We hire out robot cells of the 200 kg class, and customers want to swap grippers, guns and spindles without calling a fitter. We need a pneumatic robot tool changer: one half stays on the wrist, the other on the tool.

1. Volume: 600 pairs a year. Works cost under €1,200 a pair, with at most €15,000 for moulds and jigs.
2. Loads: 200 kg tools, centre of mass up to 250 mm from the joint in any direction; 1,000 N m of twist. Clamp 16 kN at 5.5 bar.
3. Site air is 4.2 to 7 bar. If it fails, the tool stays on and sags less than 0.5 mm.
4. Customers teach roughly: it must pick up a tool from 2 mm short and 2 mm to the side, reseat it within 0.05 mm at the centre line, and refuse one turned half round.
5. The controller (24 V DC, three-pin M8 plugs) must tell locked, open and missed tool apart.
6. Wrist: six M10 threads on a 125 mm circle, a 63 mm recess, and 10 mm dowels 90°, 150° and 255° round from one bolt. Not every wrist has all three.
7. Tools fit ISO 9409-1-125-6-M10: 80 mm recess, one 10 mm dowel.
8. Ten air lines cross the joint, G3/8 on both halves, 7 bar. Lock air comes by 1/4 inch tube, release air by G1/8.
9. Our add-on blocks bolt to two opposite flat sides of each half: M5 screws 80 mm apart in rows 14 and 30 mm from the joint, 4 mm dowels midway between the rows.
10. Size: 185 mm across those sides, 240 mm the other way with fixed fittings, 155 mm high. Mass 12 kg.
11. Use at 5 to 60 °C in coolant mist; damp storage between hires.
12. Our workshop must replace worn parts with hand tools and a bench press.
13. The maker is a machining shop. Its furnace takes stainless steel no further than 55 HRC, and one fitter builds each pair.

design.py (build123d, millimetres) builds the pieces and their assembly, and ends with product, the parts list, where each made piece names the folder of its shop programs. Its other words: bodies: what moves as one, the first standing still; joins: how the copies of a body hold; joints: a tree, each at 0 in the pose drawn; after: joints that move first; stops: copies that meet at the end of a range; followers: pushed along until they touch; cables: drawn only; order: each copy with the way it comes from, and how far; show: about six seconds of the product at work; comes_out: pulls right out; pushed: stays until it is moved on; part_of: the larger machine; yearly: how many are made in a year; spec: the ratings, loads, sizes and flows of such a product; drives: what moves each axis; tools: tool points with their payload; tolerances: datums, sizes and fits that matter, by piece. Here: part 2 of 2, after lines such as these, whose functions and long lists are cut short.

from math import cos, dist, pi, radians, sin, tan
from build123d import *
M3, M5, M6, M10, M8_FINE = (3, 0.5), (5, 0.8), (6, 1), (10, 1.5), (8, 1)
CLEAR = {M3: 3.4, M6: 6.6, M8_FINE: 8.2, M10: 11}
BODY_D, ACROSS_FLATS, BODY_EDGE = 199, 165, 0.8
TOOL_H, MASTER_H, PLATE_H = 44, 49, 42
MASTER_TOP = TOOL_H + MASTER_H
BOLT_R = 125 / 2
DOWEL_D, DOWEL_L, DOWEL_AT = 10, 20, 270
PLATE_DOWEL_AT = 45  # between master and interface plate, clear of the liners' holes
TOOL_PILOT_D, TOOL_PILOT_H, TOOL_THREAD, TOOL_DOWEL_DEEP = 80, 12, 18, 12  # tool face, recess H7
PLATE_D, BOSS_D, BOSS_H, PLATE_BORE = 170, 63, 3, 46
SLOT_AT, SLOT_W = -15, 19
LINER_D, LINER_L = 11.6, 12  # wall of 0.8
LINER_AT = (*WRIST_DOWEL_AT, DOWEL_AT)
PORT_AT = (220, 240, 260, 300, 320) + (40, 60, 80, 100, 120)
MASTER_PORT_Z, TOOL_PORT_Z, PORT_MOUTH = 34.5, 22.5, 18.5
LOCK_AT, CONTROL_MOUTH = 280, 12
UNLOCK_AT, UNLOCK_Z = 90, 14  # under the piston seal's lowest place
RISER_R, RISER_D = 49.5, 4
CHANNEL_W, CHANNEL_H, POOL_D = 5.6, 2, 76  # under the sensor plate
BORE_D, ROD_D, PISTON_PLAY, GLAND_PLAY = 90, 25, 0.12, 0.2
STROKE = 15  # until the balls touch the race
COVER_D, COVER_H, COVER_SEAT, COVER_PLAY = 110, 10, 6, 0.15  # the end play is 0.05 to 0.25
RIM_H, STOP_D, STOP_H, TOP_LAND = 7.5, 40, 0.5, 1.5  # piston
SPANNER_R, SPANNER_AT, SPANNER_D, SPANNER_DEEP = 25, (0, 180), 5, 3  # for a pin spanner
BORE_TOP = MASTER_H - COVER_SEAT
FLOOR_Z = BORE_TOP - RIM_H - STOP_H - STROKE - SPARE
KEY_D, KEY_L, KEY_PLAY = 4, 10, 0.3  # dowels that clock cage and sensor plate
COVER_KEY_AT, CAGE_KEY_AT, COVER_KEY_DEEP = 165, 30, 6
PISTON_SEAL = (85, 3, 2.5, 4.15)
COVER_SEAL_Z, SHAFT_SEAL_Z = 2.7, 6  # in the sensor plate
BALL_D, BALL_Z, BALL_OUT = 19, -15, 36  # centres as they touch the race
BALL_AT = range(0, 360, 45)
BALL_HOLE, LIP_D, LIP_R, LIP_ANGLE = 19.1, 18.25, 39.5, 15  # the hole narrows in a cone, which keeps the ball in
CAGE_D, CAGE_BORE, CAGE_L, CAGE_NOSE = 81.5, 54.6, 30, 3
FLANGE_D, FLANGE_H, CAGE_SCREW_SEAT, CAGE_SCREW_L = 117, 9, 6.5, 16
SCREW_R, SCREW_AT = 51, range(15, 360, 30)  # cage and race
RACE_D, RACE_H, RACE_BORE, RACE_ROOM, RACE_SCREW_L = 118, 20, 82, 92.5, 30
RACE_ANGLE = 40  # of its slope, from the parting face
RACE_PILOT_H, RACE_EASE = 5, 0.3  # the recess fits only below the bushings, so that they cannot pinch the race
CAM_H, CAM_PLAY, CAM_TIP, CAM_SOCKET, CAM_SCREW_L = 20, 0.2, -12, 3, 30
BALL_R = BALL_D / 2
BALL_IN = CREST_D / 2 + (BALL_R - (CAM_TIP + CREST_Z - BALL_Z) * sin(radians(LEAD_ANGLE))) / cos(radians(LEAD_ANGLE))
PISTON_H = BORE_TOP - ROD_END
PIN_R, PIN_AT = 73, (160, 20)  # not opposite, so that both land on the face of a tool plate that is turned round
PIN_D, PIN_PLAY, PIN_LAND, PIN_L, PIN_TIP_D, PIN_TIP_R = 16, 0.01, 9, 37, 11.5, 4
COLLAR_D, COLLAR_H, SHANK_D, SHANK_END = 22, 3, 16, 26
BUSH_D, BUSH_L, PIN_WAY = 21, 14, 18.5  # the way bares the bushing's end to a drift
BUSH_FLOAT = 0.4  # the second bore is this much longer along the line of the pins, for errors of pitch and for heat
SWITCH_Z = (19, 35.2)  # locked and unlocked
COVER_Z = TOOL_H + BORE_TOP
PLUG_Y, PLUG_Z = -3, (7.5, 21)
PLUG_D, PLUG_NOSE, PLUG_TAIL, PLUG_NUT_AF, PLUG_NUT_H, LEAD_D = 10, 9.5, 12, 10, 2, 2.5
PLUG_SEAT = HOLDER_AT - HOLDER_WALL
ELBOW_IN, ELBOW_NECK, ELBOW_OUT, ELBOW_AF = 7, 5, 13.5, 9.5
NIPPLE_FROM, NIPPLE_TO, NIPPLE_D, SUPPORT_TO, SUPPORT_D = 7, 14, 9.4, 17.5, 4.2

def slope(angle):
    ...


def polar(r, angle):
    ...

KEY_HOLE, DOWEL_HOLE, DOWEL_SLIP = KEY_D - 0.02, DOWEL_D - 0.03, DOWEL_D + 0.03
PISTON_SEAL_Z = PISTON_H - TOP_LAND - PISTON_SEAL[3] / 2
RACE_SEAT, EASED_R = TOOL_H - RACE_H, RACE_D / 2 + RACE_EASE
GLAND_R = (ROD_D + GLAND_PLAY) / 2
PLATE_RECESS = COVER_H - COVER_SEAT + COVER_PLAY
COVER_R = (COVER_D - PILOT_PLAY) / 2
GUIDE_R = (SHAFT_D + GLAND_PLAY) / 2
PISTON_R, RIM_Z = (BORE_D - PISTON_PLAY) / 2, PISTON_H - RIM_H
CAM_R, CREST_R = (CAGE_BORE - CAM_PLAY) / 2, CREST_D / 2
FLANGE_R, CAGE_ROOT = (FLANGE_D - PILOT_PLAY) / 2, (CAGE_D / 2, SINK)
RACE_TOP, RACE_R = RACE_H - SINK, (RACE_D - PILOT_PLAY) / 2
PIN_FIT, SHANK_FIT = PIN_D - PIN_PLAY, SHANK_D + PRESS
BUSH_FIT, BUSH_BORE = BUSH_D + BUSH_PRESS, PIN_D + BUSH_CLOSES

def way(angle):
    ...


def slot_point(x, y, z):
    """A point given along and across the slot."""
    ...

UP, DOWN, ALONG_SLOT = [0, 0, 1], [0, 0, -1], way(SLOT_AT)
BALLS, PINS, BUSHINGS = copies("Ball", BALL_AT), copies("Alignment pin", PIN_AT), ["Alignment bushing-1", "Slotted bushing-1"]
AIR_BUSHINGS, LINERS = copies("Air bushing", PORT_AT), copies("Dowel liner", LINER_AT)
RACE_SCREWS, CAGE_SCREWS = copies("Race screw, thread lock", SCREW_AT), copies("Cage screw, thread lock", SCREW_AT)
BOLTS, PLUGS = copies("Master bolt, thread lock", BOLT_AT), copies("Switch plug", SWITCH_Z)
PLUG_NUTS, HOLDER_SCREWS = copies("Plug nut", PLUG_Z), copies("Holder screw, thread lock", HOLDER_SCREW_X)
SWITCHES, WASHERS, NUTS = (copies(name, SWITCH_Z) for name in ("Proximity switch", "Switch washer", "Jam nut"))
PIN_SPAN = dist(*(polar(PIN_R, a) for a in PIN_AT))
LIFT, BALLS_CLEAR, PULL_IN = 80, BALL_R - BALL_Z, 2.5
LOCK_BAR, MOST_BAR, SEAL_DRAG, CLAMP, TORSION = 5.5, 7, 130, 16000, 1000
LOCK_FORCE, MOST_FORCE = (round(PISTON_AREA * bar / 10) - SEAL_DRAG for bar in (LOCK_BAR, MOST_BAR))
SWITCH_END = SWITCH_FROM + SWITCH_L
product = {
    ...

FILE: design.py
    # Air, 4.2 to 7 bar, from the robot's 5/2 valve, which rests in the lock state: lock air at the elbow, unlock air at the G1/8 port behind.
    # 24 V DC, 0.4 A at most, from the robot's controller: each plug has +24 V (pin 1), 0 V (pin 3) and a PNP signal (pin 4).
    # Cable 1 reaches the lower switch (input "locked"), cable 2 the upper one (input "unlocked").
    # The robot may move only on "locked" without "unlocked". A stop cuts the valve's coil, and the lock stays shut.
    "cables": [{"d": LEAD_D, "finish": "black rubber", "through": [
        ["master", slot_point(SWITCH_END, 0, COVER_Z + switch_z), ALONG_SLOT],
        ["master", slot_point(PLUG_SEAT - PLUG_TAIL, PLUG_Y, MASTER_TOP + plug_z), ALONG_SLOT]]}
        for switch_z, plug_z in zip(SWITCH_Z, PLUG_Z)],
    "order": [
        {"put": ["Tool body-1"]},
        {"put": BUSHINGS, "from": UP, "travel": 25},
        {"put": ["Race-1"], "from": UP, "travel": 25},
        {"put": RACE_SCREWS, "from": UP, "travel": 35},
        {"group": "piston", "steps": [
            {"put": ["Piston-1"]},
            {"put": ["Piston seal-1"], "from": UP, "travel": 10}]},
        # The balls go in from the open bore, and stick in the grease that their holes are packed with.
        {"group": "cage", "steps": [
            {"put": ["Ball cage-1"]},
            *[{"put": [copy], "path": [[*polar(-14, a), 0], [0, 0, -30]]} for copy, a in zip(BALLS, BALL_AT)]]},
        {"group": "sensor plate", "steps": [
            {"put": ["Sensor plate-1"]},
            {"put": ["Cover seal-1"], "from": DOWN, "travel": 10},
            {"put": ["Shaft seal-1"], "from": DOWN, "travel": 12}]},
        {"group": "interface plate", "steps": [
            {"put": ["Interface plate-1"]},
            {"put": LINERS, "from": UP, "travel": 20}]},
        # Nut and washer go on from the sensing face, since neither passes the plug.
        *[{"group": f"switch {k + 1}", "steps": [
            {"put": [switch]},
            *[{"put": [copy], "from": way(SLOT_AT + 180), "travel": 20} for copy in (nut, washer)]]}
          for k, (switch, nut, washer) in enumerate(zip(SWITCHES, NUTS, WASHERS))],
        # Each plug comes with its switch, and goes into the holder on its lead
        {"group": "plugs", "steps": [
            {"put": ["Plug holder-1"]},
            {"put": PLUGS, "from": way(SLOT_AT + 180), "travel": 15},
            *[{"put": [copy], "from": ALONG_SLOT, "travel": 15} for copy in PLUG_NUTS]]},
        {"group": "master", "steps": [
            {"put": ["Master body-1"]},
            {"put": [*PINS, "Clocking dowel-1"], "from": DOWN, "travel": 30},
            {"put": ["Plate dowel-1", "Clocking dowel-2"], "from": UP, "travel": 20},
            {"put": ["Rod seal-1"], "from": DOWN, "travel": 20},
            {"put": ["@piston"], "from": UP, "travel": 50},
            # The master lies face up on a fixture, whose two pins hold the piston by its crown against the screw's torque.
            {"put": ["Cam-1"], "from": DOWN, "travel": 45},
            {"put": ["Cam screw, thread lock-1"], "from": DOWN, "travel": 55},
            {"put": ["@cage"], "from": DOWN, "travel": 50},
            {"put": CAGE_SCREWS, "from": DOWN, "travel": 55},
            {"put": ["@sensor plate"], "from": UP, "travel": 20},
            {"put": ["Detection shaft-1"], "from": UP, "travel": 60},
            *[{"put": [f"@switch {k + 1}"], "from": ALONG_SLOT, "travel": 55} for k in range(len(SWITCHES))],
            {"put": ["@plugs"], "from": ALONG_SLOT, "travel": 35},
            {"put": HOLDER_SCREWS, "from": UP, "travel": 45},
            # On site the interface plate goes on the wrist first, and then these bolts get their thread lock; its seal keeps the sensor plate in.
            {"put": ["@interface plate"], "from": UP, "travel": 50},
            {"put": BOLTS, "from": DOWN, "travel": 100},
            {"put": AIR_BUSHINGS, "from": DOWN, "travel": 15},
            {"put": ["Air elbow-1"], "from": way(LOCK_AT), "travel": 15}]},
        {"put": ["@master"], "from": UP, "travel": 45},
    ],
    "show": [
        {"move": {"couple": LIFT}, "seconds": 1.5},
        {"move": {"couple": PULL_IN}, "seconds": 1.8},
        {"move": {"lock": 7.5, "couple": 0.1}, "seconds": 1.5},
        {"move": {"lock": STROKE, "couple": 0}, "seconds": 0.6},
        {"move": {"lock": STROKE}, "seconds": 0.6},
        {"move": {"lock": 0}, "seconds": 0.8},
    ],
    "tolerances": {
        "Master body": {"general": "ISO 2768-mK", "datums": [[0, -BOLT_R - 10, 0], [0, FLANGE_D / 2, FLANGE_H / 2]], "features": [
            {"at": [BORE_D / 2, 0, MASTER_PORT_Z], "size": "H8", "ra": 0.4},
            {"at": [GLAND_R, 0, FLOOR_Z - 0.7], "size": "H9"},
            {"at": [0, FLANGE_D / 2, FLANGE_H / 2], "size": "H7"},
            {"at": [0, COVER_D / 2, BORE_TOP + COVER_SEAL_Z], "size": "H7", "ra": 0.8},
            *[{"at": [r, 0, z], "place": 0.025} for r, z in ((CAGE_D / 2, FLANGE_H), (RISER_R, BORE_TOP), (PIN_R, MASTER_H))],
            {"at": [*polar(BOLT_R, PLATE_DOWEL_AT), MASTER_H - DOWEL_L / 4], "d": DOWEL_HOLE, "size": "H7", "position": 0.04},
            *[{"at": [*polar(PIN_R, a), SHANK_END / 2], "d": SHANK_D, "size": "H7", "position": 0.025} for a in PIN_AT]]},
        "Tool body": {"general": "ISO 2768-mK", "datums": [[0, -BOLT_R - 10, TOOL_H], [0, RACE_D / 2, RACE_SEAT + RACE_PILOT_H / 2]], "features": [
            {"at": [TOOL_PILOT_D / 2, 0, TOOL_PILOT_H / 2], "size": "H7"},
            {"at": [0, RACE_D / 2, RACE_SEAT + RACE_PILOT_H / 2], "size": "H7"},
            {"at": [SCREW_R, 0, RACE_SEAT], "place": 0.025},
            *[{"at": [*polar(PIN_R, a), TOOL_H - BUSH_L / 2], "d": BUSH_D, "size": "H6", "position": 0.025} for a in PIN_AT]]},
        "Interface plate": {"general": "ISO 2768-mK", "datums": [[0, BOLT_R + 15, 0], [0, COVER_D / 2, PLATE_RECESS / 2]], "features": [
            {"at": [-BOSS_D / 2, 0, PLATE_H + BOSS_H / 2], "size": "h7"},
            {"at": [0, COVER_D / 2, PLATE_RECESS / 2], "size": "H7"},
            {"at": [0, POOL_D / 2, PLATE_RECESS], "place": 0.025},
            {"at": [*polar(BOLT_R, PLATE_DOWEL_AT), DOWEL_L / 4], "d": DOWEL_SLIP, "size": "H7", "position": 0.04},
            *[{"at": [*polar(BOLT_R, a), PLATE_H - LINER_L / 2], "d": LINER_D, "size": "H7"} for a in LINER_AT]]},
        "Sensor plate": {"general": "ISO 2768-mK", "datums": [[RISER_R, 0, 0], [COVER_R, 0, COVER_SEAT]], "features": [
            {"at": [COVER_R, 0, COVER_SEAT], "size": "h7"},
            {"at": [GUIDE_R, 0, COVER_H - 1], "size": "H9"},
            {"at": [RISER_R, 0, COVER_H], "place": 0.025}]},
        "Piston": {"general": "ISO 2768-mK", "datums": [[0, SPANNER_R, PISTON_H], [ROD_D / 2, 0, RIM_Z / 2]], "features": [
            {"at": [PISTON_R, 0, PISTON_H - TOP_LAND / 2], "size": "h8"},
            {"at": [PISTON_SEAL[0] / 2, 0, PISTON_SEAL_Z], "size": "h9", "ra": 0.8},
            {"at": [ROD_D / 2, 0, RIM_Z / 2], "size": "h8", "ra": 0.4},
            {"at": [ROD_D / 2 - 3, 0, 0], "place": 0.05}]},
        # The cam's track is ground with its guide by one formed wheel, and holds the guide's band; the race's slope likewise with its bore.
        "Cam": {"general": "ISO 2768-mK", "datums": [[ROD_D / 2 - 3, 0, CAM_H - CAM_SOCKET], [CAM_R, 0, CAM_H - 1.5]], "features": [
            {"at": [CAM_R, 0, CAM_H - 1.5], "size": "js6", "ra": 0.4}]},
        "Race": {"general": "ISO 2768-mK", "datums": [[SCREW_R, 0, 0], [RACE_R, 0, RACE_PILOT_H / 2]], "features": [
            {"at": [RACE_R, 0, RACE_PILOT_H / 2], "size": "h6"},
            {"at": [RACE_BORE / 2, 0, RACE_TOP - 3], "size": "JS6", "position": 0.02, "ra": 0.4}]},
        "Ball cage": {"general": "ISO 2768-mK", "datums": [[CAGE_D / 2, 0, FLANGE_H], [0, FLANGE_R, FLANGE_H / 2]], "features": [
            {"at": [0, FLANGE_R, FLANGE_H / 2], "size": "h6"},
            {"at": [0, CAGE_BORE / 2, FLANGE_H / 2], "size": "H7"},
            {"at": [*polar(SCREW_R, CAGE_KEY_AT), FLANGE_H / 2], "d": KEY_D + KEY_PLAY, "size": "H12"},
            *[{"at": [*polar(SCREW_R, a), FLANGE_H - 1], "d": CLEAR[M6], "size": "H12"} for a in SCREW_AT],
            *[{"at": [*polar(BALL_IN, a), BALL_Z], "d": BALL_HOLE, "size": "JS7", "position": 0.02} for a in BALL_AT]]},
        "Alignment pin": {"general": "ISO 2768-mK", "features": [
            {"at": [PIN_FIT / 2, 0, -PIN_LAND / 2], "size": "js5"},
            {"at": [SHANK_FIT / 2, 0, SHANK_END / 2], "size": "js5"}]},
        **{name: {"general": "ISO 2768-mK", "features": [
            {"at": [0, BUSH_FIT / 2, BUSH_L / 2], "size": "js5"},
            {"at": [x, BUSH_BORE / 2, BUSH_L / 2], "size": "JS5"}]}
           for name, x in (("Alignment bushing", 0), ("Slotted bushing", BUSH_FLOAT))},
    },
    "spec": {
        "grams": 9700,
        "size": [ACROSS_FLATS, None, MASTER_TOP + PLATE_H + BOSS_H],
        "volts": 24,
        "celsius": [5, 60],
        "mates": [["Interface plate-1", "PCD 125"], ["Tool body-1", "PCD 125"], ["Master body-1", "G3/8"],
                  ["Tool body-1", "G3/8"], ["Master body-1", "G1/8"]],
        "work": [{"drive": "lock", "by": "fluid", "out": "ball 1", "travel": round(CAM_R + BALL_R - BALL_IN, 1),
                  "newtons": round(CLAMP / len(BALLS) * slope(RACE_ANGLE)), "rated": LOCK_FORCE}],
        "loads": [{"in": "Master body-1", "bar": MOST_BAR},
                  {"on": "Race-1", "newtons": CLAMP, "way": UP},
                  {"on": "Ball cage-1", "newtons": CLAMP, "way": DOWN},
                  *[{"on": copy, "newtons": round(TORSION * 1000 / PIN_SPAN), "way": [0, side, 0],
                     "at": [*polar(PIN_R, a), TOOL_H - PIN_LAND / 2]} for copy, a, side in zip(PINS, PIN_AT, (-1, 1))]],
        "flows": [
            {"of": "air", "bar": MOST_BAR, "bore": 3, "out": [*polar(POOL_D / 4, LOCK_AT), COVER_Z + CHANNEL_H / 2],
             "in": list((Rot(0, 0, LOCK_AT) * Pos(BODY_D / 2 + ELBOW_OUT, SUPPORT_TO - 1, TOOL_H + MASTER_PORT_Z)).position)},
            {"of": "air", "bar": MOST_BAR, "bore": 4, "in": [*polar(BODY_D / 2 - 3, UNLOCK_AT), TOOL_H + UNLOCK_Z],
             "out": [*polar(BORE_D / 3, UNLOCK_AT), TOOL_H + UNLOCK_Z + 3]},
            *[{"of": "air", "bar": MOST_BAR, "bore": 8, "in": [*polar(BODY_D / 2 - 3, a), TOOL_H + MASTER_PORT_Z],
               "out": [*polar(BODY_D / 2 - 3, a), TOOL_PORT_Z]} for a in PORT_AT],
        ],
    },
}
